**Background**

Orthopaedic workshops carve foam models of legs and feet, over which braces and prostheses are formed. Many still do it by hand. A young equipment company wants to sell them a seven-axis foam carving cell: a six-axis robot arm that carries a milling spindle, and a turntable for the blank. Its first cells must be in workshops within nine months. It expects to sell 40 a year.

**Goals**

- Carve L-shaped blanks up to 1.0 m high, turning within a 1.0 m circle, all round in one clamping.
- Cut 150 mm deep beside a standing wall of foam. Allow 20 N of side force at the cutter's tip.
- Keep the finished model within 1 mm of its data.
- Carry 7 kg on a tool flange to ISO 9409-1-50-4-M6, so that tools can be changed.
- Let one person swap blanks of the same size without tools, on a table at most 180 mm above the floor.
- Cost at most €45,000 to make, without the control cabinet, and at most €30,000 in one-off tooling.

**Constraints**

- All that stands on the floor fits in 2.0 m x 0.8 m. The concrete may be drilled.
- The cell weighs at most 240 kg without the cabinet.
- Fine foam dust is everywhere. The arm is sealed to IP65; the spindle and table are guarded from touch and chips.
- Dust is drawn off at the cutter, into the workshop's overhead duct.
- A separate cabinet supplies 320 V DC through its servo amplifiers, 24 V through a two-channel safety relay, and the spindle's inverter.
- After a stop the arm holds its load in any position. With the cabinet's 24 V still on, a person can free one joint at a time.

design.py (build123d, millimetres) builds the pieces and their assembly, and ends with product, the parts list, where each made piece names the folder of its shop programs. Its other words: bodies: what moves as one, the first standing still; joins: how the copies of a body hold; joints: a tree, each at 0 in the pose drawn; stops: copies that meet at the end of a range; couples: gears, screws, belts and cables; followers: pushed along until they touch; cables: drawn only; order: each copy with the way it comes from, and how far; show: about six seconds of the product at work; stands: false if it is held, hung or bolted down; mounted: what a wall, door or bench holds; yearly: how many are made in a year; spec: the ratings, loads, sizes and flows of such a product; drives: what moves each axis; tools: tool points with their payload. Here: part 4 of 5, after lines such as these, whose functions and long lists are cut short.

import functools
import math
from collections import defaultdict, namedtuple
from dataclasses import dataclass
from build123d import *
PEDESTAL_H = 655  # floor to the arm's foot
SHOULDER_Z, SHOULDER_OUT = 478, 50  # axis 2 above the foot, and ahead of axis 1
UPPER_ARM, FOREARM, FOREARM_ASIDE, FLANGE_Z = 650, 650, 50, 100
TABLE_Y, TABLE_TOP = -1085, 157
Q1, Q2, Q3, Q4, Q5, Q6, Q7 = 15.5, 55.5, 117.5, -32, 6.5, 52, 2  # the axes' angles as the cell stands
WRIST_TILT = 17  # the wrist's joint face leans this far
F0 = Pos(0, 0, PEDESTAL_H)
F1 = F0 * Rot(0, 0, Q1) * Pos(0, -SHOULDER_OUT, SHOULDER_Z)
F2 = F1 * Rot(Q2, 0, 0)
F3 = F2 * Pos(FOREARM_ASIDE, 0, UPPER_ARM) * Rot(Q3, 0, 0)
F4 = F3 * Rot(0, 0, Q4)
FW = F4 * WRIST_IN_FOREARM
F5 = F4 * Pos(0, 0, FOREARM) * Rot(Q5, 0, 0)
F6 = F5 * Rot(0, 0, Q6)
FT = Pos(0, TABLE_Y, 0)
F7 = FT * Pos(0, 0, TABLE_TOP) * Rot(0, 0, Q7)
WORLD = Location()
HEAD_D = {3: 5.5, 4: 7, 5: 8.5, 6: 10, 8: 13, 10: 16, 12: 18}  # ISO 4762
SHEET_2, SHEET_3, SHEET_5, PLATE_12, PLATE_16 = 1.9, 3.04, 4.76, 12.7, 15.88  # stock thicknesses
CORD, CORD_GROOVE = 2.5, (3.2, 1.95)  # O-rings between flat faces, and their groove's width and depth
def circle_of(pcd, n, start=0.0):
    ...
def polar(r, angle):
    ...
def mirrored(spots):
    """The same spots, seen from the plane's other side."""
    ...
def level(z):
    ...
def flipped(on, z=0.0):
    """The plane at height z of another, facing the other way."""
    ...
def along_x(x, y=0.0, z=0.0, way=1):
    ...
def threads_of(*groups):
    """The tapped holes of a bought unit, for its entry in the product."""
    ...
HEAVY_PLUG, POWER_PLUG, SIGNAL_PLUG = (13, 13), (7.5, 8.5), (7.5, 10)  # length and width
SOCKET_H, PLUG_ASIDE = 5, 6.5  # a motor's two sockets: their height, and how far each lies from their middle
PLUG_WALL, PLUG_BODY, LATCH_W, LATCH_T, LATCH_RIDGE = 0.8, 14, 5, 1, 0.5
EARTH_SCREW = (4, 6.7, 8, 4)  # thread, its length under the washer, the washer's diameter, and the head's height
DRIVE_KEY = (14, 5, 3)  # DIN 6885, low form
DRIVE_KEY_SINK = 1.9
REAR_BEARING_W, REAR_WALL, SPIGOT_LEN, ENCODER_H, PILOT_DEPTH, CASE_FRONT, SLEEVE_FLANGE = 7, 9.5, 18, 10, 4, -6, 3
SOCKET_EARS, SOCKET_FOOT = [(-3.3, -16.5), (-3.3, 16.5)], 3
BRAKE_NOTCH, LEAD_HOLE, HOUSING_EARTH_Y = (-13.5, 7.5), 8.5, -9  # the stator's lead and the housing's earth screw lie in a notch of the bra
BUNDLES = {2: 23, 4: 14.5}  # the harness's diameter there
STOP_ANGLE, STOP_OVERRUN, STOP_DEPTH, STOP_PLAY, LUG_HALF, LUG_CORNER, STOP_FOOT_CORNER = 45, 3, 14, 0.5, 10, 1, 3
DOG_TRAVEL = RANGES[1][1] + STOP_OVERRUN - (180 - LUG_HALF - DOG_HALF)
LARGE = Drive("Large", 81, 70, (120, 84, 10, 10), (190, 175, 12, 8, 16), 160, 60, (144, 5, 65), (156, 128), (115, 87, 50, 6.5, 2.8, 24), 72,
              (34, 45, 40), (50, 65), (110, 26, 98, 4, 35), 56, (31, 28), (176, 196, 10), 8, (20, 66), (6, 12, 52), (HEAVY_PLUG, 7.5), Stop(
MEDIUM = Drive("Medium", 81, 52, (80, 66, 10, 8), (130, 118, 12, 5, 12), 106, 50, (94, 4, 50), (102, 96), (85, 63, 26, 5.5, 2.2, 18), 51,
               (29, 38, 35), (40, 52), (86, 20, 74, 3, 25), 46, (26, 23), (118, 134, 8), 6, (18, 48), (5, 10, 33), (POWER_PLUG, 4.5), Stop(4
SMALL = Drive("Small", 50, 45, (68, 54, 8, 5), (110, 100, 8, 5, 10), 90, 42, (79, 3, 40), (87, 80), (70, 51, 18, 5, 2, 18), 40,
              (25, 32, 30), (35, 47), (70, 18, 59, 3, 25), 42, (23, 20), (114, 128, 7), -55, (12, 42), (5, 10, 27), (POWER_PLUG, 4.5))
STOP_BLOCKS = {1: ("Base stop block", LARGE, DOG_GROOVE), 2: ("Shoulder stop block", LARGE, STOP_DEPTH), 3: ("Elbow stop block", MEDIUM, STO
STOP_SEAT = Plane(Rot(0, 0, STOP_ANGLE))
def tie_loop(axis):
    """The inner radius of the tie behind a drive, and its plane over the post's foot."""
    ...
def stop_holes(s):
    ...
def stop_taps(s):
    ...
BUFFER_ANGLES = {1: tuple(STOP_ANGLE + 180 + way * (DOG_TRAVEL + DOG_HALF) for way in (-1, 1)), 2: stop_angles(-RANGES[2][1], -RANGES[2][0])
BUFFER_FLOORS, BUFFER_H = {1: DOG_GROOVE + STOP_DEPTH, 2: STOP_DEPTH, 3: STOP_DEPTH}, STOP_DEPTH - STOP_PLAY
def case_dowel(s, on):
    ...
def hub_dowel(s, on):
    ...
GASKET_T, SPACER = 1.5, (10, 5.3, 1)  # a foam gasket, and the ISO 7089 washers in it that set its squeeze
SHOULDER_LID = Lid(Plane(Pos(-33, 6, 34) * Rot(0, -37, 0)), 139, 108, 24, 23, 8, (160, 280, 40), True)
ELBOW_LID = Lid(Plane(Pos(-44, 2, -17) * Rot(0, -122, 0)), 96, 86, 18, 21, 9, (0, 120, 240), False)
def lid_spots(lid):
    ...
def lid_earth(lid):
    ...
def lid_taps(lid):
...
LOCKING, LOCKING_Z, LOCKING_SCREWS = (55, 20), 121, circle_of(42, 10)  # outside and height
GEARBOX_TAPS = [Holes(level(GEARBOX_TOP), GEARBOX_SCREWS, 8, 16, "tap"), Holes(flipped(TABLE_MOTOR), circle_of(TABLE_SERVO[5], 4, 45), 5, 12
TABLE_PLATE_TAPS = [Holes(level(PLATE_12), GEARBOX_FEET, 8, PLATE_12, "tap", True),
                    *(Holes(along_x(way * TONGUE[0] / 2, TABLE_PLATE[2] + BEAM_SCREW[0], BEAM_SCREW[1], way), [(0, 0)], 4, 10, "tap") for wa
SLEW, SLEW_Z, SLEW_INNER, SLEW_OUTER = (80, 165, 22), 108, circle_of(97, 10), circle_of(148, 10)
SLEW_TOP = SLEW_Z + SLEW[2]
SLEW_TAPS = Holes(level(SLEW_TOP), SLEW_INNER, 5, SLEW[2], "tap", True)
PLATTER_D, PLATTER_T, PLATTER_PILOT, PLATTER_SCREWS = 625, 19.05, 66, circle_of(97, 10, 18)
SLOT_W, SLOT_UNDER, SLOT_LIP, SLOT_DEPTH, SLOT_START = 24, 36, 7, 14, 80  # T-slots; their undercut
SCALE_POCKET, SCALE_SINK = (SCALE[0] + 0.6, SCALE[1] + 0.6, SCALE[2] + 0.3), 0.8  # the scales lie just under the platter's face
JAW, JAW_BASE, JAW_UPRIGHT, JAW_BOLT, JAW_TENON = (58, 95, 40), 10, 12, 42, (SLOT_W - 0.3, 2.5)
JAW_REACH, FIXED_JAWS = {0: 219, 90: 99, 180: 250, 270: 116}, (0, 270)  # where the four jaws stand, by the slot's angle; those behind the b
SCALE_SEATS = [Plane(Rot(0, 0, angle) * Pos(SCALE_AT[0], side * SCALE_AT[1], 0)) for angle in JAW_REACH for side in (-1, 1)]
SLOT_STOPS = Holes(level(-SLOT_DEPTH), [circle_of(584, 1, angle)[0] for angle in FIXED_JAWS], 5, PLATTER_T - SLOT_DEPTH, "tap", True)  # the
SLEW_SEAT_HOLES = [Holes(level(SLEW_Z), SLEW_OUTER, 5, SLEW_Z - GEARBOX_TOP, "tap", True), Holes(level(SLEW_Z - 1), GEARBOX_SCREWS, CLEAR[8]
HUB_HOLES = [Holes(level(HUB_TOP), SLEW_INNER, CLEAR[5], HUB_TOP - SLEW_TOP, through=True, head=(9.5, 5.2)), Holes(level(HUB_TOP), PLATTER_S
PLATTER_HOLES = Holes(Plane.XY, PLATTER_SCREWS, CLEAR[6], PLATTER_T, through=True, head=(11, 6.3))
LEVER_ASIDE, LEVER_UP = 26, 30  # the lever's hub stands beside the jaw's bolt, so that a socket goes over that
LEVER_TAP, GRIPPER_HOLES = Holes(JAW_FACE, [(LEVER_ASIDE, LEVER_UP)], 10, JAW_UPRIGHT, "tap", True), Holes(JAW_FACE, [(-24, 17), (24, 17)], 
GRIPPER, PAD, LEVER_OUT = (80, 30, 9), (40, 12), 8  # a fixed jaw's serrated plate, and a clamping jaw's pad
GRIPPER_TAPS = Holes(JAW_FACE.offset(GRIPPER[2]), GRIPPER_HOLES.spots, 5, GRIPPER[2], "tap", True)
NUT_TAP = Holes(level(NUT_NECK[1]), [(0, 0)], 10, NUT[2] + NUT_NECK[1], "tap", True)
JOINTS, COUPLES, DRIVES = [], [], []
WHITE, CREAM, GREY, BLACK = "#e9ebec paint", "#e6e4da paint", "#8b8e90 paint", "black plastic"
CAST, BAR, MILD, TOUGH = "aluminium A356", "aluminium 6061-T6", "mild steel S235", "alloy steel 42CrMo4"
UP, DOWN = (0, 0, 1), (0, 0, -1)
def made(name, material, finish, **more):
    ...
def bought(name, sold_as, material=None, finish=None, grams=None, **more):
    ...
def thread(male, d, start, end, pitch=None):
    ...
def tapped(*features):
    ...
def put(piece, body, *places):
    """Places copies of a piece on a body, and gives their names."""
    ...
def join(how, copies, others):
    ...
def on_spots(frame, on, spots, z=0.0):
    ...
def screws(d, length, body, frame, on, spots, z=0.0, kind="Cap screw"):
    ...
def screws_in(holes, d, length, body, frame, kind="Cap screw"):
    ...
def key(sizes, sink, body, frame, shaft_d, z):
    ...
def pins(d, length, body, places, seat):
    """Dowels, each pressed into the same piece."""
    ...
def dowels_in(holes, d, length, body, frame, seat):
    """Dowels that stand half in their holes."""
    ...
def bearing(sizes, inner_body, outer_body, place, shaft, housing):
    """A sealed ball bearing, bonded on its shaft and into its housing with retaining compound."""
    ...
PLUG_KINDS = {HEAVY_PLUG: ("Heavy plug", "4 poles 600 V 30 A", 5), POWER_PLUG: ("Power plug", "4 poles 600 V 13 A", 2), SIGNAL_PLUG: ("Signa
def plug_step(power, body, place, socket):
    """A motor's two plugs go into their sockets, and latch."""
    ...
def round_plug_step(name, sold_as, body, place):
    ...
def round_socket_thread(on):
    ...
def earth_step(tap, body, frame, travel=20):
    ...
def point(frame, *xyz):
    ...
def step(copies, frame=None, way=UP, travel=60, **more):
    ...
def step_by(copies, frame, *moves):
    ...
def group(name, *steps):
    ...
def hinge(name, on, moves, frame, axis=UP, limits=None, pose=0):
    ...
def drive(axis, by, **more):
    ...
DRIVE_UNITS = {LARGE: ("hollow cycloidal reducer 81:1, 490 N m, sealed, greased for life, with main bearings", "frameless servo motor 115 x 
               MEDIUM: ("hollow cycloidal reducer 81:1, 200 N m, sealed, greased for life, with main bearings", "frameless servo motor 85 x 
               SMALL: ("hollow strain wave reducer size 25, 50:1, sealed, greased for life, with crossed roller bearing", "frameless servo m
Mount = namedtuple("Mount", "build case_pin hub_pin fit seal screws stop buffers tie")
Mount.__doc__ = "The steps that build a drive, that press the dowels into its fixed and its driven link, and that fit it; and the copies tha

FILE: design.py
def joint_drive(axis, s, fixed, driven, case_at, output_at, fixed_link, driven_link):
    """Places one hollow drive between two links."""
    rotor_body, size, (reducer, motor, brake, grams) = f"rotor {axis}", s.name, DRIVE_UNITS[s]
    encoder, seal, behind = f"batteryless absolute multiturn magnetic ring encoder {s.encoder_d} mm, 20 bit, 5 V", "cassette shaft seal {} x {} x {}".format(*s.seal), flipped(Plane.XY)
    case = put(bought(f"{size} reducer case", reducer, "cast steel", "blackened steel", 0.55 * grams[0], threads=threads_of(stop_taps(s)) if s.stop else []), fixed, case_at)
    output = put(bought(f"{size} reducer output", reducer, "steel C45", "steel", 0.37 * grams[0], threads=threads_of(s.output_taps, s.sleeve_taps)), driven, output_at)
    cam = put(bought(f"{size} reducer input", reducer, "steel C45", "steel", 0.08 * grams[0]), rotor_body, case_at)
    housing = put(made(f"{size} motor housing", BAR, "aluminium", threads=tapped(*s.housing_holes)), fixed, case_at)
    shaft = put(made(f"{size} rotor shaft", "steel C45", "blackened steel"), rotor_body, case_at)
    stator = put(bought(f"{size} stator", motor, "electrical steel M270-35A", "copper", grams[1]), fixed, case_at)
    liner = put(made(f"{size} insulating ring", "phenolic laminate", "#7a4a26 plastic"), fixed, case_at)
    rotor = put(bought(f"{size} rotor", motor, "steel C45", "steel", grams[2]), rotor_body, case_at)
    keys = [name for z in s.key_z for name in key(DRIVE_KEY, DRIVE_KEY_SINK, rotor_body, case_at, s.shaft[1], z)]
    rear = bearing((*s.bearing, REAR_BEARING_W), rotor_body, fixed, case_at * Pos(0, 0, s.wall - REAR_BEARING_W), shaft, housing)
    magnet = put(bought(f"{size} brake body", brake, "mild steel S235", "zinc steel", 0.88 * grams[3], threads=threads_of(*s.brake_taps)), fixed, case_at)
    disc = put(bought(f"{size} brake disc", brake, "steel C45", "blackened steel", 0.12 * grams[3]), rotor_body, case_at)
    ring = put(bought(f"{size} encoder ring", encoder, "stainless steel 430", "steel"), rotor_body, case_at)
    reader = put(bought(f"{size} encoder reader", encoder, "PBT-GF30", BLACK, 8), fixed, case_at)
    sleeve = put(made(f"{size} cable sleeve", BAR, "grey aluminium"), driven, output_at)
    socket_at, post_at = case_at * s.socket_on.location, case_at * s.post_on.location
    poles = f"{PLUG_KINDS[s.power[0]][1]} and {PLUG_KINDS[SIGNAL_PLUG][1]}"
    socket = put(bought("Heavy drive socket" if s is LARGE else "Drive socket", f"keyed twin panel socket, {poles}", "PA6 V0", BLACK, 8), fixed, socket_at)
    case_pin = dowels_in(case_dowel(s, Plane.XY), *s.dowel[:2], fixed, case_at, fixed_link)
    hub_pin = dowels_in(hub_dowel(s, Plane.XY), *s.dowel[:2], driven, output_at, driven_link)
    stop, stop_steps, buffers, post, tie = [], [], [], [], []
    if s.stop:
        stop_at, middle = case_at * STOP_SEAT.location, BUFFER_FLOORS[axis] - PILOT_DEPTH - BUFFER_H / 2
        stop = put(made(STOP_BLOCKS[axis][0], TOUGH, "blackened steel"), fixed, stop_at)
        stop_steps = [step(stop, case_at, UP, 40), step(screws_in(stop_holes(s), s.stop.thread, s.stop.length, fixed, stop_at), case_at, UP, 40)]
        buffers = put(made(f"{size} stop buffer", "TPU", "#c8a030 plastic"), driven,  # 75 Shore D
                      *(output_at * Rot(0, 0, angle) * Pos(0, 0, middle) * Rot(over, 0, 0) for angle, over in zip(BUFFER_ANGLES[axis], (180, 0))))
        join("glue", buffers, driven_link)
    if axis in BUNDLES:
        post = put(bought("Harness post", "cable tie post 8 x 30, M4 stud", "stainless steel 303", "steel", threads=[thread(True, 4, 0, -6)]), fixed, post_at)
        tie = put(bought(f"{size} harness tie", "cable tie 3.6 x 140", "PA6", BLACK, flexible=True), fixed, post_at)
        join("tie", tie, post)
    seal_at = case_at * Pos(0, 0, s.mouth + (1.5 if s is SMALL else -s.seal[2] - 0.5))
    lips = put(bought(f"{size} seal case", seal, "rubber NBR", "black rubber"), driven if s is SMALL else fixed, seal_at)
    track = put(bought(f"{size} seal sleeve", seal, "stainless steel 304", "steel"), fixed if s is SMALL else driven, seal_at)
    join("glue", stator + liner, housing)
    join("glue", rotor + ring, shaft)
    join("press", lips, driven_link if s is SMALL else fixed_link)
    join("glue", track, fixed_link if s is SMALL else driven_link)
    hinge(rotor_body, fixed, rotor_body, case_at)
    COUPLES.append({"follows": rotor_body, "drive": f"axis {axis}", "ratio": s.ratio * (1 if axis == 3 else -1), "between": cam + output, "unit": True})
    drive(axis, stator + rotor)
    ties = screws(s.ties[1], s.ties[2], fixed, case_at, level(CASE_FRONT - s.ties[1] - 0.5), s.tie_spots)
    brake_screws = screws(s.brake[3], s.brake[4], fixed, case_at, behind, mirrored(s.brake_spots), -s.brake_end)
    reader_screws = screws(3, 8, fixed, case_at, s.reader_on, s.reader_spots, 4, "Button screw")
    sleeve_screws = screws_in(s.sleeve_holes, 3, 8, driven, output_at)
    flange_screws = screws(s.flange[3], 5 * int((s.flange[4] + 2 * s.flange[3]) / 5), fixed, case_at, level(s.flange_top), s.flange_spots)
    output_screws = screws(s.output[3], 5 * round((s.hub[0] + 1.5 * s.output[3]) / 5), driven, output_at, level(s.hub[0]), s.output_spots)
    socket_screws = screws(3, 8, fixed, socket_at, level(SOCKET_FOOT), SOCKET_EARS)
    plug_in = [plug_step(s.power[0], fixed, socket_at * Pos(0, 0, SOCKET_FOOT), socket)]
    early, late = (plug_in, []) if s is SMALL else ([], plug_in)  # the leads of axis 4 are drawn out through the elbow's snout, and plugged in before the drive goes home
    far = 10 - s.tail
    build = [group(f"rotor {axis}", step(shaft), step(rotor, case_at, DOWN, far), step(rear, case_at, DOWN, far), step(keys, case_at, (1, 0, 0), 50)),
             group(f"stator {axis}", step(housing), earth_step(s.earth_tap, fixed, case_at), step(liner, case_at, UP, far), step(stator, case_at, UP, far)),
             group(f"drive {axis}", step(case + output + cam), step([f"@rotor {axis}"], case_at, DOWN), step([f"@stator {axis}"], case_at, DOWN, far), step(ties, case_at, UP, 90),
                   step(magnet + disc, case_at, DOWN), step(brake_screws, case_at, DOWN), step(ring + reader, case_at, DOWN), step(socket + post, case_at, DOWN, 30),
                   step(reader_screws + socket_screws, case_at, DOWN, 30), step(sleeve, case_at, UP, far), step(sleeve_screws, case_at, UP, 30), *stop_steps, *early)]
    fit = [step([f"@drive {axis}"], case_at, UP, far + 40), step(flange_screws, case_at, UP, 70), *late]
    return Mount(build, step(case_pin, case_at, UP, 70), step(hub_pin, case_at, DOWN, 70), fit, lips + track, output_screws, stop, buffers, tie)


def face_ring(name, groove, body, frame):
    """The O-ring of a groove, in the nearest stock size."""
    piece = bought(name, f"O-ring {5 * round((groove.path.length / math.pi - CORD) / 5)} x {CORD}", "rubber NBR", "black rubber")
    return put(piece, body, frame * groove.on.offset(-CORD_GROOVE[1] / 2).location)


def lid_steps(name, lid, body, frame):
    seat = frame * lid.on.location
    top = seat * Pos(0, 0, SPACER[2] * lid.gasket)
    if lid.gasket:
        seal = [put(made(f"{name} gasket", "foam", "grey rubber"), body, seat * Pos(0, 0, (SPACER[2] - GASKET_T) / 2)),
                put(bought("Washer M5", "ISO7089 M5"), body, *on_spots(seat, Plane.XY, lid_spots(lid)))]
    else:
        seal = [face_ring(f"{name} O ring", lid_groove(lid), body, seat)]
    return [step(names, seat) for names in (*seal, put(made(f"{name} cover", CAST, WHITE), body, top), screws_in(lid_holes(lid), 5, 16, body, top))]


def cap_steps(label, piece, body, seat, ring, ring_z, holes, *screw):
    cap = put(piece, body, seat)
    cord = put(bought("O ring {}x{}".format(*ring), "ORING {}x{}".format(*ring)), body, seat * Pos(0, 0, ring_z))
    join("press", cord, cap)  # it is stretched into its groove
    return [group(label, step(cap), step(cord, seat, DOWN, 20)), step([f"@{label}"], seat), step(screws_in(holes, screw[0], screw[1], body, seat, *screw[2:]), seat, UP, 30)]


# ---------------------------------------------------------------- pedestal and beam
foot = put(made("Foot plate", MILD, CREAM), "frame", WORLD)
front = put(made("Pedestal front", MILD, CREAM), "frame", WORLD)
rear = put(made("Pedestal rear", MILD, CREAM, threads=tapped(BOX_TAPS)), "frame", WORLD)
top = put(made("Top plate", MILD, CREAM, threads=tapped(TOP_PLATE_TAPS)), "frame", Pos(0, 0, PEDESTAL_H - TOP_PLATE_T))
BOX_AT = flipped(BOX_SEAT, JUNCTION_BOX[2]).location
box = put(made("Junction box", "steel DC01", CREAM), "frame", BOX_AT)
BEAM_AT = Pos(0, BEAM_ENDS[1], 0)
beam = put(made("Floor beam", "steel DC01", CREAM), "frame", BEAM_AT)
grommets = put(bought("Blanking grommet", "blanking grommet 8 mm for 2 mm sheet", "rubber EPDM", "black rubber"), "frame",
               *(at for way in (-1, 1) for at in on_spots(BOX_AT, along_x(way * JUNCTION_BOX[0] / 2, way=way), [(y, way * z) for y, z in BOX_HOLES])))
join("snap", grommets, box)
table_plate = put(made("Table plate", MILD, CREAM, threads=tapped(*TABLE_PLATE_TAPS)), "frame", FT)
join("weld", front + rear, foot + top)
join("weld", front, rear)
ANCHOR_AT = on_spots(WORLD, Plane.XY, ANCHORS) + on_spots(FT, Plane.XY, TABLE_ANCHORS)
washers = put(bought("Washer M12", "ISO7089 M12"), "frame", *(at * Pos(0, 0, PLATE_12) for at in ANCHOR_AT))
anchors = put(bought("Floor bolt", "hexagon floor anchor bolt M12", "steel C45", "zinc steel"), "frame", *(at * Pos(0, 0, PLATE_12 + 2.5) for at in ANCHOR_AT))
foot_dowels = pins(8, 20, "frame", on_spots(F0, level(-10), FOOT_DOWELS), top)
EARTH_STUD = bought("Earth stud", "earth stud M6 with captive toothed sealing washer", "brass C360", "brass", threads=[thread(True, 6, 0, -EARTH_STUD_LEN)])
USER_SOCKET = bought("User socket", "circular panel socket M20, 12 poles, with seal, cap and crimp contacts that push in from behind", "brass C360", "chrome", 70, threads=[thread(True, 20, 0, -12)])
TABLE_SOCKET = bought("Table socket", "hybrid circular panel socket M20, 4 poles 400 V 10 A, 8 poles 3 A, with seal, cap and potted back", "brass C360", "chrome", 70, threads=[thread(True, 20, 0, -12)])
SPINDLE_SOCKET = bought("Spindle socket", "circular panel socket M20, 6 poles, 400 V 16 A, with seal, cap and shrouded screw terminals", "brass C360", "chrome", 70, threads=[thread(True, 20, 0, -12)])
GLAND = bought("Cable gland", "brass cable gland M16 x 1.5, cable 5 to 9 mm", "brass C360", "chrome", threads=[thread(True, 16, 0, -8)])
NUTS = {6: bought("Nut M6", "ISO4032 M6"), **{d: bought(f"Panel nut M{d}", f"thin panel nut M{d}x1.5", "brass C360", "brass", threads=[thread(False, d, 0, 3)]) for d in (16, 20)}}


def through_wall(piece, d, at, wall):
    """A fitting on a wall, with its nut behind."""
    return [step(put(piece, "frame", at), at), step(put(NUTS[d], "frame", at * flipped(Plane.XY, -wall).location), at, DOWN, 25)]


BOX_PORT_AT = {name: BOX_AT * UNDER.location * Pos(x, -y, 0) for name, (x, y, _) in BOX_PORTS.items()}
PEDESTAL_EARTH_AT = BOX_SEAT.location * Pos(*PEDESTAL_EARTH)
BOX_FITTINGS = {"table": (TABLE_SOCKET, 20), "spindle": (SPINDLE_SOCKET, 20), "gland": (GLAND, 16), "earth": (EARTH_STUD, 6)}
STAND_STEPS = [step(foot), step(front, WORLD), step(rear, WORLD, (0, 1, 0), 120), step(top, WORLD), step(table_plate, WORLD, (0, -1, 0)), step(beam, WORLD),
               *(step(screws(4, 10, "frame", BEAM_AT, h.on, h.spots, kind="Button screw"), h.on.location, UP, 20) for h in BEAM_HOLES),
               step(washers, WORLD, UP, 25), step(anchors, WORLD, UP, 25), step(foot_dowels, WORLD), *through_wall(EARTH_STUD, 6, PEDESTAL_EARTH_AT, SHEET_5),
               group("junction box", step(box), step(grommets[:2], BOX_AT, (-1, 0, 0), 20), step(grommets[2:], BOX_AT, (1, 0, 0), 20),
                     *(s for name, fitting in BOX_FITTINGS.items() for s in through_wall(*fitting, BOX_PORT_AT[name], SHEET_2))), step(["@junction box"], BOX_AT, DOWN),
               step(screws(4, 6, "frame", WORLD, BOX_SEAT, BOX_SCREWS, SHEET_2, "Button screw"), BOX_AT, DOWN, 120)]

# ---------------------------------------------------------------- the arm's links and their drives
base = put(made("Base", CAST, WHITE, threads=tapped(*BASE_TOP_CUTS, *BASE_FOOT_CUTS, BASE_PORT_TAPS)), "frame", F0)
shoulder = put(made("Shoulder", CAST, WHITE, threads=tapped(*SHOULDER_MOUTH_CUTS, lid_taps(SHOULDER_LID), lid_earth(SHOULDER_LID))), "shoulder", F1)
upper_arm = put(made("Upper arm", CAST, WHITE, threads=tapped(*ARM_SIDE_HOLES, ARM_EARTH, *(c for cap in ARM_CAPS.values() for c in arm_cap_cuts(cap)))), "upper arm", F2)
elbow = put(made("Elbow", CAST, WHITE, threads=tapped(*ELBOW_MOUTH_CUTS, *ELBOW_SNOUT_CUTS, lid_taps(ELBOW_LID), lid_earth(ELBOW_LID), TEST_PORT)), "elbow", F3)
forearm = put(made("Forearm", CAST, WHITE, threads=tapped(*FOREARM_SIDE_HOLES, *FOREARM_END_HOLES, FOREARM_EARTH)), "forearm", F4)
CASE_AT = {1: F0 * DRIVE_1.location, 2: F1 * DRIVE_2.location, 3: F3 * DRIVE_3.location, 4: F3 * CASE_4.location}
mount_1 = joint_drive(1, LARGE, "frame", "shoulder", CASE_AT[1], F1 * OUTPUT_1.location, base, shoulder)
mount_2 = joint_drive(2, LARGE, "shoulder", "upper arm", CASE_AT[2], F2 * DRIVE_2.location, shoulder, upper_arm)
mount_3 = joint_drive(3, MEDIUM, "elbow", "upper arm", CASE_AT[3], F2 * OUTPUT_3.location, elbow, upper_arm)
mount_4 = joint_drive(4, SMALL, "elbow", "forearm", CASE_AT[4], F4 * DRIVE_4.location, elbow, forearm)
DOG_AT = F1 * OUTPUT_1.location * Rot(0, 0, STOP_ANGLE + 180)
dog = put(made("Stop dog", "steel C45", "blackened steel"), "stop dog", DOG_AT)  # it lies in grease
hinge("stop dog", "shoulder", "stop dog", DOG_AT, UP, (-DOG_TRAVEL, DOG_TRAVEL))
STOPS = [{"joint": "stop dog", "at": way * DOG_TRAVEL, "between": dog + [buffer]} for way, buffer in zip((-1, 1), mount_1.buffers)]
FOLLOWERS = [{"joint": "stop dog", "between": dog + mount_1.stop, "pushed": True}]

PORT_AT = F0 * PORT.location
BOARD_AT = PORT_AT * flipped(Plane.XY, -STANDOFF_H).location * Pos(0, -BOARD_Y, 0)
port_plate = put(made("Connector plate", "aluminium 5052-H32", "aluminium", threads=tapped(*PORT_PLATE_TAPS, STANDOFF_TAPS)), "frame", PORT_AT)
in_row = lambda x, z=0, row=PORT_ROW: PORT_AT * Pos(x, row, PORT_T + z)
SWITCH_AT, GASKET_SINK = {x: in_row(x, PLUG_GASKET[1], SWITCH_ROW) for x in (BUTTON_X, SELECTOR_X)}, (PLUG_GASKET[0] - PLUG_GASKET[1]) / 2
AIR_FITTING = bought("Air fitting", "push-in fitting M6 for 4 mm tube, with seal and inner hose tail", "brass C360", "brass", 4, threads=[thread(True, 6, 0, -7)])
plug = put(bought("Harness connector", "modular bulkhead connector size 16 B, keyed, with gasket: 6 poles 690 V 40 A, 20 poles 400 V 16 A, 36 poles 4 A", "aluminium A380", "grey paint", 240), "frame", PORT_AT * Pos(0, PLUG_Y, PORT_T))
gaskets = put(bought("Connector gasket", "flat gasket of a size 16 B bulkhead housing", "rubber NBR", "black rubber"), "frame", PORT_AT * Pos(0, PLUG_Y, PORT_T - GASKET_SINK))
gaskets += put(bought("Switch seal", "flat panel seal 16 x 20", "rubber NBR", "black rubber"), "frame", *(in_row(x, -GASKET_SINK, SWITCH_ROW) for x in SWITCH_AT))
# The button frees only the brake that the selector points to, and only while it is held. The selector's key comes out at OFF.
controls = put(bought("Brake release button", "push button M16 with guard collar, 24 V 2 A, IP67", "stainless steel 304", "steel", 18, threads=[thread(True, 16, 0, -10)]), "frame", SWITCH_AT[BUTTON_X])
controls += put(bought("Brake selector", "key-operated rotary selector switch M16, 1 pole, OFF and 6 positions, 24 V 2 A, IP67", "stainless steel 304", BLACK, 20, threads=[thread(True, 16, 0, -10)]), "frame", SWITCH_AT[SELECTOR_X])
posts = put(bought("Standoff", "hexagon standoff M3 x 10, male and female", "brass C360", "brass", threads=[thread(True, 3, 0, -4.5), thread(False, 3, STANDOFF_H, STANDOFF_H - 6)]),
            "frame", *on_spots(BOARD_AT, level(-STANDOFF_H), BOARD_HOLES))
board = put(made("Brake board", "FR4", "green plastic"), "frame", BOARD_AT)
floor_plate = put(made("Floor plate", "aluminium 5052-H32", "aluminium", threads=tapped(FLOOR_PLATE_TAP)), "frame", F0 * Pos(0, 0, FLOOR_RECESS - SHEET_5))
clip = put(bought("Harness clip", "cushioned P-clip 20 x 12", "stainless steel 304", "black rubber"), "frame", F0 * Pos(0, HARNESS_CLIP_Y, FLOOR_RECESS))
NAMEPLATE_AT = F0 * NAMEPLATE_ON
nameplate = put(made("Nameplate", "aluminium 5052-H32", "black paint"), "frame", NAMEPLATE_AT)
RIVETS_AT = [NAMEPLATE_AT * on.location for on in RIVET_SEATS]
rivets = put(bought("Drive rivet", "round head grooved stud ISO 8746, 2 x 5", "stainless steel 304", "steel"), "frame", *RIVETS_AT)
join("press", rivets, base)
FOOT_SEATS = on_spots(F0, level(FOOT_SEAT), FOOT_SCREWS)
foot_washers = put(bought("Hardened washer M12", "hardened washer ISO 7092, 13 x 20 x 2", "steel C45", "zinc steel"), "frame", *FOOT_SEATS)
BASE_STEPS = [group("connector plate", step(port_plate), *through_wall(EARTH_STUD, 6, in_row(EARTH_X), PORT_T), step(put(AIR_FITTING, "frame", *map(in_row, AIR_INLETS)), PORT_AT),
                    step(gaskets, PORT_AT), step(plug + controls, PORT_AT), step(screws(4, 10, "frame", PORT_AT, PORT_PLATE_TAPS[0].on, PORT_PLATE_TAPS[0].spots, PLUG_FLANGE), PORT_AT),
                    step(posts, BOARD_AT), step(board, BOARD_AT), step(screws(3, 6, "frame", BOARD_AT, level(BOARD_T), BOARD_HOLES), BOARD_AT)),
              group("floor plate", step(floor_plate), step(clip, F0), step(screws(4, 6, "frame", F0, level(FLOOR_RECESS + HARNESS_CLIP[1]), FLOOR_PLATE_TAP.spots), F0)),
              *mount_1.build,
              group("base", step(base), mount_1.case_pin, *mount_1.fit, step(mount_1.seal, F0), step(face_ring("Connector O ring", PORT_GROOVE, "frame", PORT_AT), PORT_AT), step(["@connector plate"], PORT_AT),
                    step(screws_in(PORT_PLATE_HOLES, 5, 25, "frame", PORT_AT, "Button screw"), PORT_AT), step(face_ring("Floor O ring", FLOOR_GROOVE, "frame", F0), F0, DOWN), step(["@floor plate"], F0, DOWN),
                    step(screws(5, 12, "frame", F0, UNDER, FLOOR_SCREWS, SHEET_5 - FLOOR_RECESS, "Button screw"), F0, DOWN), step(nameplate, NAMEPLATE_AT, (1, 0.3, 0)),
                    *(step([rivet], at, UP, 20) for rivet, at in zip(rivets, RIVETS_AT))),
              step(["@base"], F0), step(foot_washers, F0, UP, 260), step(screws(12, 50, "frame", F0, level(FOOT_SEAT + FOOT_WASHER[2]), FOOT_SCREWS), F0, UP, 260)]

lamp_at = F2 * LAMP_ON.offset(PLUG_GASKET[1]).location
LAMP = "amber signal lamp M12 with push-in terminals, LED 24 V 1 W, IP67"
lamp_seal = put(bought("Lamp seal", "flat panel seal 12 x 24", "rubber NBR", "black rubber"), "upper arm", F2 * LAMP_ON.offset(-GASKET_SINK).location)
lamp = put(bought("Lamp socket", LAMP, "PA6", BLACK, 10, threads=[thread(True, 12, 0, -12)]), "upper arm", lamp_at) + put(bought("Lamp lens", LAMP, "PC", "#e08a10 plastic", 8), "upper arm", lamp_at)
socket_at = F4 * SOCKET_ON.location
user_ports = put(USER_SOCKET, "forearm", socket_at) + put(AIR_FITTING, "forearm", *on_spots(socket_at, Plane.XY, AIR_PORTS))

ARM_STEPS = [group("shoulder", step(shoulder), mount_2.case_pin, mount_1.hub_pin, step(mount_1.buffers + dog, F0, DOWN, 30)),
             step(["@shoulder"], F0), step_by(mount_1.screws, F1, (0, 0, 60), (-15, -20, 0), (0, 0, 360)),
             earth_step(lid_earth(SHOULDER_LID), "shoulder", F1),
             *mount_2.build, *mount_2.fit, step(mount_2.seal, CASE_AT[2]),
             group("upper arm", step(upper_arm), mount_2.hub_pin, mount_3.hub_pin, step(mount_2.buffers + mount_3.buffers, CASE_AT[2], DOWN, 30)),
             step(["@upper arm"], CASE_AT[2]), step(mount_2.screws, CASE_AT[2], UP, 150),
             earth_step(ARM_EARTH, "upper arm", F2, 150),
             *mount_3.build, *mount_4.build,
             group("elbow", step(elbow), mount_3.case_pin, mount_4.case_pin, *mount_3.fit, step(mount_3.seal, CASE_AT[3]), *mount_4.fit,
                   step(screws_in(TEST_PORT, 5, 8, "elbow", F3, "Button screw"), F3 * TEST_PORT_ON.location, UP, 20)),
             step(["@elbow"], CASE_AT[3], DOWN), step(mount_3.screws, CASE_AT[3], UP, 170), earth_step(lid_earth(ELBOW_LID), "elbow", F3),
             group("forearm", step(forearm), mount_4.hub_pin, step(mount_4.seal, F4, DOWN), step(user_ports, socket_at)), step(["@forearm"], F4, UP, 80), step(mount_4.screws, F4, UP, 400),
             earth_step(FOREARM_EARTH, "forearm", F4, 400)]
# The harness goes in with the base, and its leads are threaded one by one, plug first, through each drive as that is mounted. It is tied through the two covers' openings.
COVER_STEPS = [step(mount_2.tie + mount_4.tie, in_place="tied"), *lid_steps("Shoulder", SHOULDER_LID, "shoulder", F1), *lid_steps("Elbow", ELBOW_LID, "elbow", F3),
               step(lamp_seal, lamp_at), step(lamp, lamp_at)]
for size, cap in ARM_CAPS.items():
    COVER_STEPS += cap_steps(f"{size.lower()} arm cap", made(f"{size} arm cap", BAR, WHITE), "upper arm", F2 * along_x(cap.x, z=cap.z).location, (cap.ring, ARM_RING_CORD),
                             -ARM_CAP_SPIGOT / 2, arm_cap_holes(cap), 5, 12)

# ---------------------------------------------------------------- wrist
CHEEK, SIDE = ({way: frame * cheek_plane(way).location for way in (-1, 1)} for frame in (FW, F5))
BELT_AT, MOTOR_5_AT, MOTOR_6_AT, GRIP_AT = CHEEK[-1] * Rot(0, 0, 90 - BELT_TURN), FW * MOTOR_5.location, F5 * Pos(0, 0, BODY_FRONT), FW * LEAD_WAY.on.location
DRIVER_AT, REAR_AT = BELT_AT * Pos(BELT_C, 0, 0), F5 * BARREL_REAR.location
SOCKET_AT = {5: MOTOR_5_AT * SOCKET_5.location, 6: MOTOR_6_AT * SOCKET_6.location}
SERVO_EXTRAS = "with 24 V brake and batteryless absolute multiturn encoder"
MOTOR_5_UNIT, MOTOR_6_UNIT = (f"AC servo motor {size}, 6700 rpm, {SERVO_EXTRAS}" for size in ("60 mm, 200 W, 0.64 N m", "40 mm, 150 W, 0.48 N m"))
FLAT_UNIT = f"flat strain wave reducer size 20, {RATIO_5}:1, 24 N m, sealed, with crossed roller bearing and input bearings"
NOSE_UNIT = f"strain wave reducer size 17, {RATIO_6}:1, 16 N m, sealed, with crossed roller bearing"
housing = put(made("Wrist housing", BAR, GREY, threads=tapped(*WRIST_BACK_CUTS, *cheek_cuts(1), *cheek_cuts(-1))), "forearm", FW)
barrel = put(made("Wrist body", BAR, GREY, threads=tapped(*BODY_SIDE_CUTS[1], *BODY_FRONT_HOLES, BODY_REAR_TAPS)), "wrist", F5)
barrel_cover = put(made("Barrel cover", "stainless steel 304", "steel"), "wrist", REAR_AT)
trunnion = put(made("Trunnion", "steel C45", "steel", threads=tapped(DRUM_TAPS)), "wrist", SIDE[1])
drum = put(made("Lead drum", "PA12", "white plastic"), "wrist", SIDE[1])
lead_tie = put(bought("Lead tie", "cable tie 2.5 x 100", "PA6", BLACK, flexible=True), "wrist", SIDE[1])
join("tie", lead_tie, drum)
cheek_bearing = bearing(CHEEK_BEARING, "wrist", "forearm", SIDE[1] * Pos(0, 0, CHEEK_SEAT), trunnion, housing)
cheek_seals = {way: put(bought("Shaft seal {}x{}x{}".format(*size), "shaft seal {} x {} x {}".format(*size), "rubber NBR", "black rubber"), "forearm", CHEEK[way] * Pos(0, 0, CHEEK_LIP))
               for way, size in CHEEK_SEALS.items()}
grip = put(bought("Lead grip", "split cable grip 26 x 10 for two 3 mm leads", "rubber NBR", "black rubber"), "forearm", GRIP_AT)
join("press", cheek_seals[-1] + cheek_seals[1] + grip, housing)

flat_case = put(bought("Flat reducer case", FLAT_UNIT, "steel C45", "blackened steel"), "forearm", CHEEK[-1])
flat_output = put(bought("Flat reducer output", FLAT_UNIT, "steel C45", "steel", threads=threads_of(FLAT_OUTPUT_TAPS)), "wrist", SIDE[-1])
flat_input = put(bought("Flat reducer input", FLAT_UNIT, "steel C45", "steel", threads=threads_of(FLAT_INPUT_TAPS)), "input 5", BELT_AT)
pulley = put(bought("Reducer pulley", "timing pulley HTD 3M, 40 teeth, 6 mm, without flanges, bore 12, four screw holes", BAR, "aluminium"), "input 5", BELT_AT)
driver = put(bought("Motor pulley", "timing pulley HTD 3M, 40 teeth, 6 mm, with hub and flanges, bore 11", BAR, "aluminium", threads=threads_of(PULLEY_SET_HOLE)), "rotor 5", DRIVER_AT)
belt = put(bought("Belt", f"timing belt HTD 3M, {BELT_W} wide, {BELT_TEETH * BELT_PITCH} long", "rubber CR", "black rubber"), "forearm", BELT_AT)
bracket = put(made("Motor bracket", "steel DC01", "zinc steel"), "forearm", FW)
nut_plate = put(made("Nut plate", MILD, "zinc steel", threads=tapped(NUT_PLATE_TAPS)), "forearm", MOTOR_5_AT * Pos(0, 0, SHEET_3))
motor_5 = put(bought("Wrist motor", MOTOR_5_UNIT, "aluminium A380", "black paint", 900), "forearm", MOTOR_5_AT)
motor_5 += put(bought("Wrist motor rotor", MOTOR_5_UNIT, "steel C45", "steel"), "rotor 5", DRIVER_AT * Pos(0, 0, MOTOR_5_FACE))
hinge("input 5", "forearm", "input 5", BELT_AT)
hinge("rotor 5", "forearm", "rotor 5", DRIVER_AT)
COUPLES += [{"follows": "input 5", "drive": "axis 5", "ratio": RATIO_5, "between": flat_input + flat_output, "unit": True},
            {"follows": "rotor 5", "drive": "input 5", "between": driver + pulley, "belt": belt[0]}]
drive(5, motor_5)

motor_plate = put(made("Motor plate", BAR, GREY, threads=tapped(*PLATE_TOP_CUTS, *PLATE_UNDER_CUTS)), "wrist", F5)
motor_6 = put(bought("Flange motor", MOTOR_6_UNIT, "aluminium A380", "black paint", 560), "wrist", MOTOR_6_AT)
motor_6 += put(bought("Flange motor rotor", MOTOR_6_UNIT, "steel C45", "steel"), "rotor 6", MOTOR_6_AT)
nose_case = put(bought("Nose reducer case", NOSE_UNIT, "steel C45", "blackened steel"), "wrist", F5)
nose_output = put(bought("Nose reducer output", NOSE_UNIT, "steel C45", "steel", threads=threads_of(NOSE_OUTPUT_TAPS)), "flange", F6)
nose_input = put(bought("Nose reducer input", NOSE_UNIT, "steel C45", "steel"), "rotor 6", F5)
flange = put(made("Tool flange", TOUGH, "steel", threads=tapped(*FLANGE_HOLES)), "flange", F6)
hinge("rotor 6", "wrist", "rotor 6", F5)
COUPLES.append({"follows": "rotor 6", "drive": "axis 6", "ratio": -RATIO_6, "between": nose_input + nose_output, "unit": True})
drive(6, motor_6)

WRIST_CAP_STEPS = [cap_steps(f"wrist cap {k}", made("Wrist cap", BAR, "aluminium"), "forearm", CHEEK[way] * Pos(0, 0, WRIST_CAP_SEAT) * Rot(0, 0, way * WRIST_CAP_TURN),
                             WRIST_CAP_RING, sum(WRIST_CAP_GROOVE) / 2, WRIST_CAP_HOLES, 3, 8, "Countersunk screw") for k, way in ((1, -1), (2, 1))]
WRIST_STEPS = [
    group("tool flange", step(flange), step(dowels_in(FLANGE_PIN, *PIN, "flange", F6, flange), F5, DOWN)),
    group("flange drive", step(motor_plate), step(dowels_in(PLATE_TOP_CUTS[1], *PIN, "wrist", F5, motor_plate), F5), step(motor_6, F5, DOWN),
          step(screws(4, 12, "wrist", MOTOR_6_AT, flipped(Plane.XY, -SERVO_6[2]), PLATE_UNDER_CUTS[1].spots), F5, DOWN, 130),
          step(nose_case + nose_output + nose_input, F5), step(screws(3, 35, "wrist", F5, level(NOSE_CASE[1]), NOSE_SCREWS), F5),
          step(["@tool flange"], F5), step(screws_in(FLANGE_HOLES[2], 3, 12, "flange", F6), F5)),
    group("wrist body", step(barrel), step(dowels_in(BODY_FRONT_HOLES[1], *PIN, "wrist", F5, barrel), F5), step(dowels_in(BODY_SIDE_CUTS[-1][1], *PIN, "wrist", F5, barrel), SIDE[-1]),
          step(barrel_cover, REAR_AT), step(screws(3, 8, "wrist", REAR_AT, level(BARREL_COVER_T), BARREL_SCREWS, kind="Button screw"), REAR_AT)),
    *(steps[0] for steps in WRIST_CAP_STEPS),
    group("wrist", step(housing), *(step(cheek_seals[way], CHEEK[way]) for way in (-1, 1)), step(dowels_in(cheek_cuts(-1)[-1], *PIN, "forearm", FW, housing), CHEEK[-1]),
          step(["@wrist body"], F5, UP, 150), step(flat_case + flat_output + flat_input, CHEEK[-1]), step(screws(3, 10, "forearm", CHEEK[-1], level(FLAT_CASE[3]), FLAT_SCREWS), CHEEK[-1]),
          step(screws_in(BODY_OUTPUT_HOLES, 4, 12, "wrist", F5, "Button screw"), SIDE[1], UP, 110),
          step(trunnion, SIDE[1]), step(screws_in(TRUNNION_HOLES, 4, 20, "wrist", SIDE[1]), SIDE[1]), step(cheek_bearing, SIDE[1]),
          step(["@flange drive"], F5, UP, 140), step(screws_in(PLATE_TOP_CUTS[-1], 4, 16, "wrist", F5), F5, UP, 70), plug_step(POWER_PLUG, "wrist", SOCKET_AT[6], motor_6[:1]),
          step(drum, SIDE[1]), step(screws_in(DRUM_HOLES, 3, 8, "wrist", SIDE[1], "Countersunk screw"), SIDE[1]), step(lead_tie, in_place="tied"), step(grip, GRIP_AT, UP, 20),
          step(bracket, FW, DOWN), step(screws(4, 10, "forearm", FW, WRIST_BACK, mirrored(BRACKET_SCREWS), SHEET_3), FW, DOWN, 90),
          step(motor_5, MOTOR_5_AT, DOWN), step(nut_plate, MOTOR_5_AT), step(screws(5, 16, "forearm", MOTOR_5_AT, flipped(Plane.XY, -SERVO_5[2]), MOTOR_5_SCREWS), MOTOR_5_AT, DOWN, 110),
          step(driver, DRIVER_AT), step(screws(4, 8, "rotor 5", DRIVER_AT, PULLEY_SET_HOLE.on, [(0, 0)], -1, "Set screw"), DRIVER_AT, (1, 0, 0), 30), step(belt, in_place="threaded"),
          step(pulley, BELT_AT), step(screws_in(PULLEY_HOLES, 3, 12, "input 5", BELT_AT), BELT_AT),  # the slack belt went over the motor's pulley first; now it is tensioned
          plug_step(POWER_PLUG, "forearm", SOCKET_AT[5], motor_5[:1]), *(s for steps in WRIST_CAP_STEPS for s in steps[1:]),
          step(dowels_in(WRIST_BACK_CUTS[-1], 5, 10, "forearm", FW, housing), FW, DOWN, 100)),
    step(["@wrist"], FW, UP, 150),
    *(step_by(screws(5, 20, "forearm", FW, flipped(Plane.XY, WRIST_FACE - LUG_T), [(x, -y)]), FW, (0, 0, -21), (x, 0, 0)) for x, y in LUG_SCREWS),
    step(screws_in(WRIST_FRONT_HOLES, 5, 20, "forearm", FW), FW, UP, 100)]

# ---------------------------------------------------------------- spindle and dust hose
SPINDLE_UNIT = "air-cooled motor spindle 1.5 kW, 220 V, 24000 rpm, ER25, with thermal protector and keyed socket"
COLLET_THREAD = {"male": False, "d": 32, "pitch": 1.5, "from": [0, 146, SPINDLE_Z], "to": [0, 160, SPINDLE_Z]}
tool_at, nozzle_at, SPINDLE_LEAD_AT = (F6 * on.location for on in (SPINDLE_AXIS, NOZZLE_AXIS, SPINDLE_LEAD))
tool_hub = put(made("Adapter hub", "steel C45", "blackened steel", threads=tapped(*TOOL_HUB_HOLES)), "flange", F6)
tool_dowel = pins(6, 20, "flange", on_spots(F6, level(FLANGE_Z - 6), FLANGE_DOWEL), tool_hub)
adapter = put(made("Spindle adapter", BAR, "aluminium"), "flange", F6)
spindle = put(bought("Spindle motor", SPINDLE_UNIT, "aluminium 6063-T6", "aluminium", 2750, threads=[*threads_of(SPINDLE_TAPS), round_socket_thread(SPINDLE_LEAD)]), "flange", F6)
spindle += put(bought("Spindle rotor", SPINDLE_UNIT, "steel C45", "steel", 1100, threads=[{**COLLET_THREAD, "male": True}]), "spindle", F6)
spindle += put(bought("Spindle fan cover", SPINDLE_UNIT, "PA6", BLACK, 90), "flange", F6) + put(bought("Spindle nose", SPINDLE_UNIT, "aluminium A380", "black paint", 260), "flange", F6)
collet = put(bought("Collet nut", "ER25 clamp nut with 16 mm spring collet", "steel C45", "blackened steel", threads=[COLLET_THREAD]), "spindle", F6)
cutter = put(bought("Foam cutter", "helical foam cutter 16 x 233, four flutes", "tool steel O1", "steel"), "spindle", tool_at)
nozzle = put(made("Nozzle", "PVC", "white plastic"), "flange", nozzle_at)
HOSE_LOOK = "#a6aabd plastic"
nozzle_hose = put(bought("Nozzle hose", "ribbed extraction hose 68 mm", "TPU", HOSE_LOOK, 110), "flange", nozzle_at)
straps = put(bought("Strap", "cable tie 8 x 500", "PA6", BLACK, flexible=True), "flange", *(tool_at * Pos(0, 0, y) for y in STRAPS))
hose = put(bought("Dust hose", "ribbed extraction hose 76 mm", "TPU", HOSE_LOOK, 520), "upper arm", F2)
hose_clamps = put(bought("Hose clamp", "hose clamp 86 mm with an open clip for an 8 mm lead, on an M8 stud", "PA6", BLACK, threads=[thread(True, 8, 0, -10)]), "upper arm", *(F2 * arm_flank(z).location for z in HOSE_CLAMP_Z))
join("clamp", cutter, collet)
join("glue", nozzle, nozzle_hose)
join("tie", straps, spindle[:1] + nozzle_hose)
join("clamp", hose_clamps, hose)  # their studs go in with thread sealant
hinge("spindle", "flange", "spindle", tool_at)
DRIVES.append({"joint": "spindle", "by": spindle[:2], "rated": 0.6, "peak": 1.2, "speed": 6 * SPINDLE_RPM})
TOOL_STEPS = [group("adapter hub", step(tool_hub), step(tool_dowel, F6)), step(["@adapter hub"], F6), step(screws_in(TOOL_HUB_HOLES[0], 6, 12, "flange", F6), F6),
              group("spindle", step(adapter), step(dowels_in(ADAPTER_TOP_CUTS[1], 5, 10, "flange", F6, adapter), F6), step(spindle, F6), step(screws_in(ADAPTER_CUTS[1], 6, 16, "flange", F6), F6, DOWN)),
              step(["@spindle"], F6), step(put("Washer M5", "flange", *on_spots(F6, level(ADAPTER_TOP), ADAPTER_BOLTS)), F6, UP, 100),
              step(screws(5, 16, "flange", F6, level(ADAPTER_TOP + SPACER[2]), ADAPTER_BOLTS), F6, UP, 110), step(collet, tool_at), step(cutter, tool_at),
              group("nozzle", step(nozzle_hose), step(nozzle, nozzle_at)), step(["@nozzle"], nozzle_at, (1, 0, 0)), step(straps, in_place="tied"),
              step(hose_clamps, F2 * arm_flank(0).location), step(hose, in_place="threaded"),
              round_plug_step("Spindle plug", "keyed angled circular plug with M15 coupling nut, 6 poles 630 V 14 A, IP67", "flange", SPINDLE_LEAD_AT)]

# ---------------------------------------------------------------- turntable
GEARBOX_UNIT, SLEW_UNIT = "right-angle servo gearbox 50:1, 120 N m, low backlash, with plain output shaft and input clamp", "crossed roller bearing 80 x 165 x 22, bolted"
TABLE_UNIT = f"AC servo motor 80 mm, 750 W, 2.4 N m, {SERVO_EXTRAS}, plain shaft and keyed socket"
TURNING, table_motor_at = F7 * Pos(0, 0, -TABLE_TOP), FT * TABLE_MOTOR.location
gearbox = put(bought("Gearbox case", GEARBOX_UNIT, "aluminium A380", "black paint", 5400, threads=threads_of(*GEARBOX_TAPS)), "frame", FT)
gearbox += put(bought("Gearbox output", GEARBOX_UNIT, "steel C45", "steel"), "table", TURNING) + put(bought("Gearbox input", GEARBOX_UNIT, "steel C45", "steel", threads=threads_of(COLLAR_TAP)), "rotor 7", table_motor_at)
COLLAR_AT, COLLAR_PORT_AT, TABLE_PLUG_AT = (table_motor_at * on.location for on in (COLLAR_SCREW, COLLAR_PORT.on, TABLE_MOTOR_SOCKET))
port_plug = put(bought("Port plug", "blanking plug for a 10 mm hole", "rubber NBR", "black rubber"), "frame", COLLAR_PORT_AT)
table_motor = put(bought("Table motor", TABLE_UNIT, "aluminium A380", "black paint", 2300, threads=[round_socket_thread(TABLE_MOTOR_SOCKET)]), "frame", table_motor_at)
table_motor += put(bought("Table motor rotor", TABLE_UNIT, "steel C45", "steel"), "rotor 7", table_motor_at)
seat = put(made("Bearing housing", BAR, "aluminium", threads=tapped(*SLEW_SEAT_HOLES)), "frame", FT)
slew = put(bought("Table bearing outer ring", SLEW_UNIT, "bearing steel 100Cr6", "steel"), "frame", FT)
slew += put(bought("Table bearing inner ring", SLEW_UNIT, "bearing steel 100Cr6", "steel", threads=threads_of(SLEW_TAPS)), "table", TURNING)
hub = put(made("Table hub", "steel C45", "blackened steel", threads=tapped(*HUB_HOLES)), "table", TURNING)
locking = put(bought("Locking assembly", "keyless locking assembly 28 x 55 x 20, 460 N m", "steel C45", "steel"), "table", TURNING * Pos(0, 0, LOCKING_Z))
platter = put(made("Platter", BAR, "aluminium", threads=tapped(SLOT_STOPS)), "table", F7)
scales = put(made("Scale", "stainless steel 304", "steel"), "table", *(F7 * seat.offset(0.02 - SCALE_SINK).location for seat in SCALE_SEATS))
blank = put(bought("Foam blank", "rigid polyurethane foam blank", "foam", "#dcd2a2 plastic", 3400, prop=True), "table", F7)
join("glue", scales, platter)
join("clamp", locking, hub + gearbox[1:2])
join("clamp", gearbox[2:], table_motor[1:])
join("press", port_plug, gearbox[:1])
hinge("rotor 7", "frame", "rotor 7", table_motor_at)
COUPLES.append({"follows": "rotor 7", "drive": "axis 7", "ratio": 50, "between": [gearbox[2], gearbox[1]], "unit": True})
drive(7, table_motor)
TABLE_STEPS = [group("table drive", step(gearbox), step(table_motor, table_motor_at, DOWN),
                     step(screws(5, 16, "frame", table_motor_at, flipped(Plane.XY, -TABLE_SERVO[2]), GEARBOX_TAPS[1].spots), table_motor_at, DOWN, 165),
                     step(screws(5, 16, "rotor 7", COLLAR_AT, Plane.XY, [(0, 0)]), COLLAR_AT), step(port_plug, COLLAR_PORT_AT, UP, 20)),
               step(["@table drive"], FT), step(screws(8, 25, "frame", FT, level(PLATE_12 + 14), GEARBOX_FEET), FT, UP, 100),
               round_plug_step("Table plug", "keyed circular hybrid plug with M15 coupling nut, 4 poles 630 V 14 A, 8 poles 3 A, IP67", "frame", TABLE_PLUG_AT),
               step(seat, FT), step(screws_in(SLEW_SEAT_HOLES[1], 8, 20, "frame", FT), FT), step(slew, FT), step(screws(5, 25, "frame", FT, level(SLEW_TOP - 5.4), SLEW_OUTER), FT),
               step(hub, FT), step(screws_in(HUB_HOLES[0], 5, 16, "table", TURNING), FT), step(locking, FT),
               step(platter, FT), step(screws_in(PLATTER_HOLES, 6, 20, "table", F7), FT), step(scales, FT)]
# The jaws slide in their slots and are bolted down. The levers of two press the blank onto the serrated plates of the other two.
LEVER = "ratchet clamping lever M10 x 30 with thrust point"
for angle, reach in JAW_REACH.items():
    jaw_at = F7 * Rot(0, 0, angle) * Pos(reach, 0, 0)
    bolt_at = jaw_at * Pos(JAW_BOLT, 0, JAW_BASE)
    nut = put(made("Slot nut", "steel C45", "blackened steel", threads=tapped(NUT_TAP)), "table", jaw_at * Pos(JAW_BOLT, 0, -SLOT_LIP))
    jaw = put(made("Jaw", BAR, "aluminium", threads=tapped(LEVER_TAP)), "table", jaw_at)
    TABLE_STEPS += [step(nut, jaw_at, (1, 0, 0), PLATTER_D / 2 - reach), step(jaw, jaw_at), step(put(bought("Washer M10", "ISO7089 M10"), "table", bolt_at), jaw_at),
                    step(screws(10, 25, "table", bolt_at, level(2), [(0, 0)], kind="Hexagon bolt"), jaw_at)]
    if angle in FIXED_JAWS:
        gripper = put(bought("Gripper plate", "serrated gripper plate 80 x 30 x 9, two M5 threads", "steel C45", "blackened steel", threads=threads_of(GRIPPER_TAPS)), "table", jaw_at)
        TABLE_STEPS += [step(gripper, jaw_at), step(screws(5, 20, "table", jaw_at, along_x(JAW_UPRIGHT), GRIPPER_HOLES.spots, kind="Button screw"), jaw_at, (1, 0, 0))]
    else:
        lever_at = jaw_at * along_x(JAW_UPRIGHT + LEVER_OUT, -LEVER_ASIDE, LEVER_UP).location
        lever = put(bought("Lever stud", LEVER, "steel C45", "zinc steel", threads=[thread(True, 10, 0, -21)]), "table", lever_at) + put(bought("Lever handle", LEVER, "PA6-GF30", "#b3261e plastic"), "table", lever_at)
        pad = put(bought("Thrust pad", "snap-on thrust pad 40 for M10", "acetal (POM)", BLACK), "table", lever_at)
        join("snap", pad, lever[:1])
        TABLE_STEPS += [step(lever, lever_at), step(pad, lever_at, DOWN, 20)]

TABLE_STEPS += [step(screws_in(SLOT_STOPS, 5, 6, "table", F7, "Button screw"), F7), step(blank, F7)]

ORDER = STAND_STEPS + BASE_STEPS + ARM_STEPS + WRIST_STEPS + COVER_STEPS + TOOL_STEPS + TABLE_STEPS

# ---------------------------------------------------------------- cables
CABLES, BEND, POWER_LOOK, SIGNAL_LOOK, EARTH_LOOK = [], 4, "#d9731a plastic", "#6a4b9c plastic", "green and yellow plastic"


def corner(body, frame, *xyz, bend=BEND):
    return body, (frame * Pos(*xyz)).position, bend


def cable(d, finish, *route):
    """A cable through corners, each rounded to a radius of so many diameters or as far as its legs allow."""
    ways = [(b[1] - a[1]).normalized() for a, b in zip(route, route[1:])]
    legs = [(b[1] - a[1]).length for a, b in zip(route, route[1:])]
    wants = [0, *(bend * d * math.tan(math.radians(u.get_angle(v)) / 2) for (*_, bend), u, v in zip(route[1:], ways, ways[1:])), 0]
    through = [[route[0][0], list(route[0][1]), list(ways[0])]]
    for k, (body, at, _) in enumerate(route[1:-1], 1):
        back = wants[k] * min(1, (legs[k - 1] - 1) / (wants[k - 1] + wants[k]), (legs[k] - 1) / (wants[k] + wants[k + 1]))
        through += [[body, list(at - ways[k - 1] * back), list(ways[k - 1])], [body, list(at + ways[k] * back), list(ways[k])]]
    CABLES.append({"d": d, "finish": finish, "through": through + [[route[-1][0], list(route[-1][1]), list(ways[-1])]]})


HOSE_TO_DUCT = [(300, 380, 1000), (335, 335, 1270), (412, 330, 1475)]
PLUG_BACK, PLUG_Z, ARM_WAY = BASE_BACK + PORT_T - 14, PORT_Z - PLUG_Y, (222, 206)
TIE_2, TIE_4 = (point(on.location * s.post_on.location * tie_loop(axis)[1].location, 0, 0, 0) for axis, s, on in ((2, LARGE, DRIVE_2), (4, SMALL, CASE_4)))
# The harness is held in four places: the clip in the base, the ties behind drives 2 and 4, and the wrist. Its cables are rated for 360 degrees of twist a metre.
# Axis 1 twists the 0.51 m up to the first tie, with a slack bow in the shoulder's neck, and axes 2 and 3 share the 1.2 m to the second.
# Axis 4 winds and unwinds a coil in the forearm. The forearm's earth wire ends below that, and has a coil of its own over its screw.
COIL_R, COIL_Z, COIL_CORNERS = 38, (270, 350), 17
COIL = [(x, y, COIL_Z[0] + (COIL_Z[1] - COIL_Z[0]) * k / (COIL_CORNERS - 1)) for k, (x, y) in enumerate((circle_of(2 * COIL_R, 8) * 3)[:COIL_CORNERS])]
EARTH_COIL_R, EARTH_COIL_Z, EARTH_COIL_CORNERS, NECK_BOW = 50, (246, 232), 16, (35, 90, -150)
EARTH_COIL = [(*polar(EARTH_COIL_R, 45 * k - 90), EARTH_COIL_Z[0] + (EARTH_COIL_Z[1] - EARTH_COIL_Z[0]) * k / (EARTH_COIL_CORNERS - 1)) for k in range(EARTH_COIL_CORNERS)]
TRUNK = [corner("frame", F0, 0, PLUG_BACK, PLUG_Z), corner("frame", F0, 0, 108, PLUG_Z), *(corner("frame", F0, 0, y, FLOOR_RECESS + HARNESS_CLIP_Z) for y in (62, 0)),
         corner("shoulder", F1, 0, SHOULDER_OUT, -190), corner("shoulder", F1, *NECK_BOW), corner("shoulder", F1, TIE_2[0], 0, -105), corner("shoulder", F1, TIE_2[0], 0, 0),
         corner("upper arm", F2, ARM_WAY[0], 0, 0), corner("upper arm", F2, ARM_WAY[1], 0, UPPER_ARM),
         corner("elbow", F3, -60, 0, 0), corner("elbow", F3, -47, 0, TIE_4[2]), corner("elbow", F3, 0, 0, TIE_4[2]),
         *(corner("forearm", F4, *at) for at in ((0, 0, 240), (22, -27, 262), *COIL, (20, 24, 364), (0, 0, 382), (0, 0, 408)))]
TO_WRIST = len(TRUNK) - 1
# The clip in the base squeezes the leads together. For each place in the harness: where its lead lies in the clip, across and up. The two halves are alike.
IN_CLIP = {(10, 270): (0, -6.2), (9, 90): (0, 7.7), (0, 0): (0, 2.2), (9, 30): (7.2, 2.8), (9, 330): (6, -4.9), (4.8, 60): (4.2, 6.2), (4.8, 0): (5, -0.8), (4.8, 300): (1.5, -1.2), (9.5, 0): (8.5, -0.7)}
IN_CLIP |= {(radius, (180 - angle) % 360): (-x, z) for (radius, angle), (x, z) in IN_CLIP.items()}


def beside_trunk(x, z, count):
    """The first corners of a line that starts so far across and above the harness's middle."""
    aside, route = Vector(x, 0, z), []
    for k, (body, at, bend) in enumerate(TRUNK[:count]):
        u, v = ((TRUNK[n + 1][1] - TRUNK[n][1]).normalized() for n in (max(k - 1, 0), k))
        aside -= u * (aside.dot(u + v) / u.dot(u + v))
        route.append((body, at + aside, bend))
        aside -= v * aside.dot(v)
    return route


def strand(radius, angle, count):
    """The first corners of one place in the harness."""
    place = polar(radius, angle)
    loose, close = (beside_trunk(*at, count) for at in (place, IN_CLIP.get((radius, angle), place)))
    return loose[:2] + close[2:4] + loose[4:]


def from_board(x, y, out=38):
    return [corner("frame", BOARD_AT, x, y, BOARD_T + PLUG_H), corner("frame", BOARD_AT, x, y, out)]


def to_plug(body, socket_at, y, out):
    """The last two corners of a cable that ends in a plug."""
    return [corner(body, socket_at, 0, y, SOCKET_H + PLUG_BODY + more) for more in (out, 0)]


def to_earth(body, frame, tap, angle, *more):
    """The corners from an earth screw's wire clamp: outward at an angle, then further ones, about the screw."""
    at = on_spots(frame, tap.on, tap.spots)[0] * Rot(0, 0, angle)
    return [corner(body, at, *xyz) for xyz in ((HEAD_D[EARTH_SCREW[0]] / 2, 0, 3), *more)]


# Each hollow drive: its size and body, how far its cables follow the harness, and their places in it. Each ends in a plug.
# Stator, housing's earth screw, brake coil and reader are wired to the sockets.
for axis, s, body, count, power_slot, signal_slot, power_out, signal_out in (
        (1, LARGE, "frame", 3, (24, 0), (34, 0), 28, 18), (2, LARGE, "shoulder", 7, (10, 270), (9, 90), 33, 18),
        (3, MEDIUM, "elbow", 11, (9, 210), (9, 330), 17, 25), (4, SMALL, "elbow", 12, (9, 150), (9, 30), 19, 18)):
    at, reader, socket, r, power_d = CASE_AT[axis], CASE_AT[axis] * s.reader_on.location, CASE_AT[axis] * s.socket_on.location, s.encoder_d / 2 + 6, s.power[1]
    shells = socket * Pos(0, 0, SOCKET_FOOT)
    cable(power_d, POWER_LOOK, *strand(*power_slot, count), *to_plug(body, shells, PLUG_ASIDE, power_out))
    cable(4.5, SIGNAL_LOOK, *from_board(*AXIS_PLUGS[axis - 1]), *strand(*signal_slot, count)[2:], *to_plug(body, shells, -PLUG_ASIDE, signal_out))
    cable(power_d, POWER_LOOK, *(corner(body, at, s.lead_r, 0, z) for z in (s.brake_end, s.stack_end - s.stator[3])))
    cable(3, EARTH_LOOK, *(corner(body, at, s.lead_r + 2.5, HOUSING_EARTH_Y, z) for z in (s.brake_end, s.back - EARTH_SCREW[3])))
    cable(1.5, BLACK, corner(body, at, s.lead_r + 2.5, 5.5, s.brake_end), *(corner(body, at, s.lead_r + x, 5.5, s.brake_end + 8) for x in (2.5, -4.5)))
    cable(4, SIGNAL_LOOK, *(corner(body, reader, r, y, 7.8) for y in (5.5, 18)), *(corner(body, socket, 2, y, 6) for y in (-24, -PLUG_ASIDE - SIGNAL_PLUG[1] / 2)))
for lead, first, slot, y in ((POWER_LOOK, [], 60, PLUG_ASIDE), (SIGNAL_LOOK, from_board(*AXIS_PLUGS[4]), 120, -PLUG_ASIDE)):
    cable(4.5, lead, *first, *strand(4.8, slot, TO_WRIST)[len(first):], *to_plug("forearm", SOCKET_AT[5], y, 24))
# The high-flex leads of axis 6 pass the motor of axis 5 and the grip. Their spiral in the cheek winds and unwinds with axis 5, at 7.5 diameters or more; beyond the tie they lie still.
SPIRAL_R, SPIRAL_START, SPIRAL_END, SPIRAL_CORNERS, FLEX_BEND = (43, (DRUM[0] + FLEX_LEAD) / 2), -72, 720 + Q5 + WRIST_TILT, 18, 8


def spiral(x):
    """From the mouth of the lead way to the drum's gap."""
    (outer, inner), turn, y, start = SPIRAL_R, (SPIRAL_END - SPIRAL_START) / SPIRAL_CORNERS, GRIP_HOLES[0][0], math.radians(SPIRAL_START)
    route = [corner("forearm", FW, x, y, (outer - y * math.cos(start)) / math.sin(start), bend=FLEX_BEND + 0.3)]
    for k in range(SPIRAL_CORNERS):
        r = inner + (outer - inner) * (1 - k / (SPIRAL_CORNERS - 1)) ** 1.3
        body = "wrist" if k == SPIRAL_CORNERS - 1 else "forearm"
        route.append(corner(body, FW, x, *polar(r / math.cos(math.radians(turn / 2)), SPIRAL_START + turn * (k + 0.5)), bend=r / FLEX_LEAD))
    return route


for lead, first, slot, (y, side), aside, x, plug_y, inward in ((POWER_LOOK, [], 240, GRIP_HOLES[0], 12, FLEX_LEAD_X[0], PLUG_ASIDE, 12),
                                                               (SIGNAL_LOOK, from_board(*AXIS_PLUGS[5]), 300, GRIP_HOLES[1], 18, FLEX_LEAD_X[1], -PLUG_ASIDE, 7)):
    past_motor = [(aside, 2.5, -166), (aside, 1, -122 - 2 * side), (WAY_X + side, y, -106 - side), (WAY_X + side, y, WRIST_FACE + GRIP_LEN + 2)]
    to_motor = [(x, SPIRAL_R[1], 11), (x, inward, 11), (x, 0, plug_y)]
    cable(FLEX_LEAD, lead, *first, *strand(4.8, slot, TO_WRIST)[len(first):], *(corner("forearm", FW, *at) for at in past_motor), *spiral(x),
          *(corner("wrist", F5, *at, bend=3.5) for at in to_motor), to_plug("wrist", SOCKET_AT[6], plug_y, 0)[1])
cable(4.5, "grey plastic", *strand(0, 0, TO_WRIST), corner("forearm", socket_at, 0, 0, -SOCKET_ON.origin.Y), corner("forearm", socket_at, 0, 0, -12))
for x, slot, port in zip(AIR_INLETS, (180, 0), AIR_PORTS):  # two air tubes
    cable(4, "#2f6fc0 plastic", *(corner("frame", in_row(x), 0, 0, z) for z in (-16, -50)), *strand(4.8, slot, TO_WRIST)[2:], *(corner("forearm", socket_at, *port, z) for z in (-SOCKET_ON.origin.Y + 12, -16)))
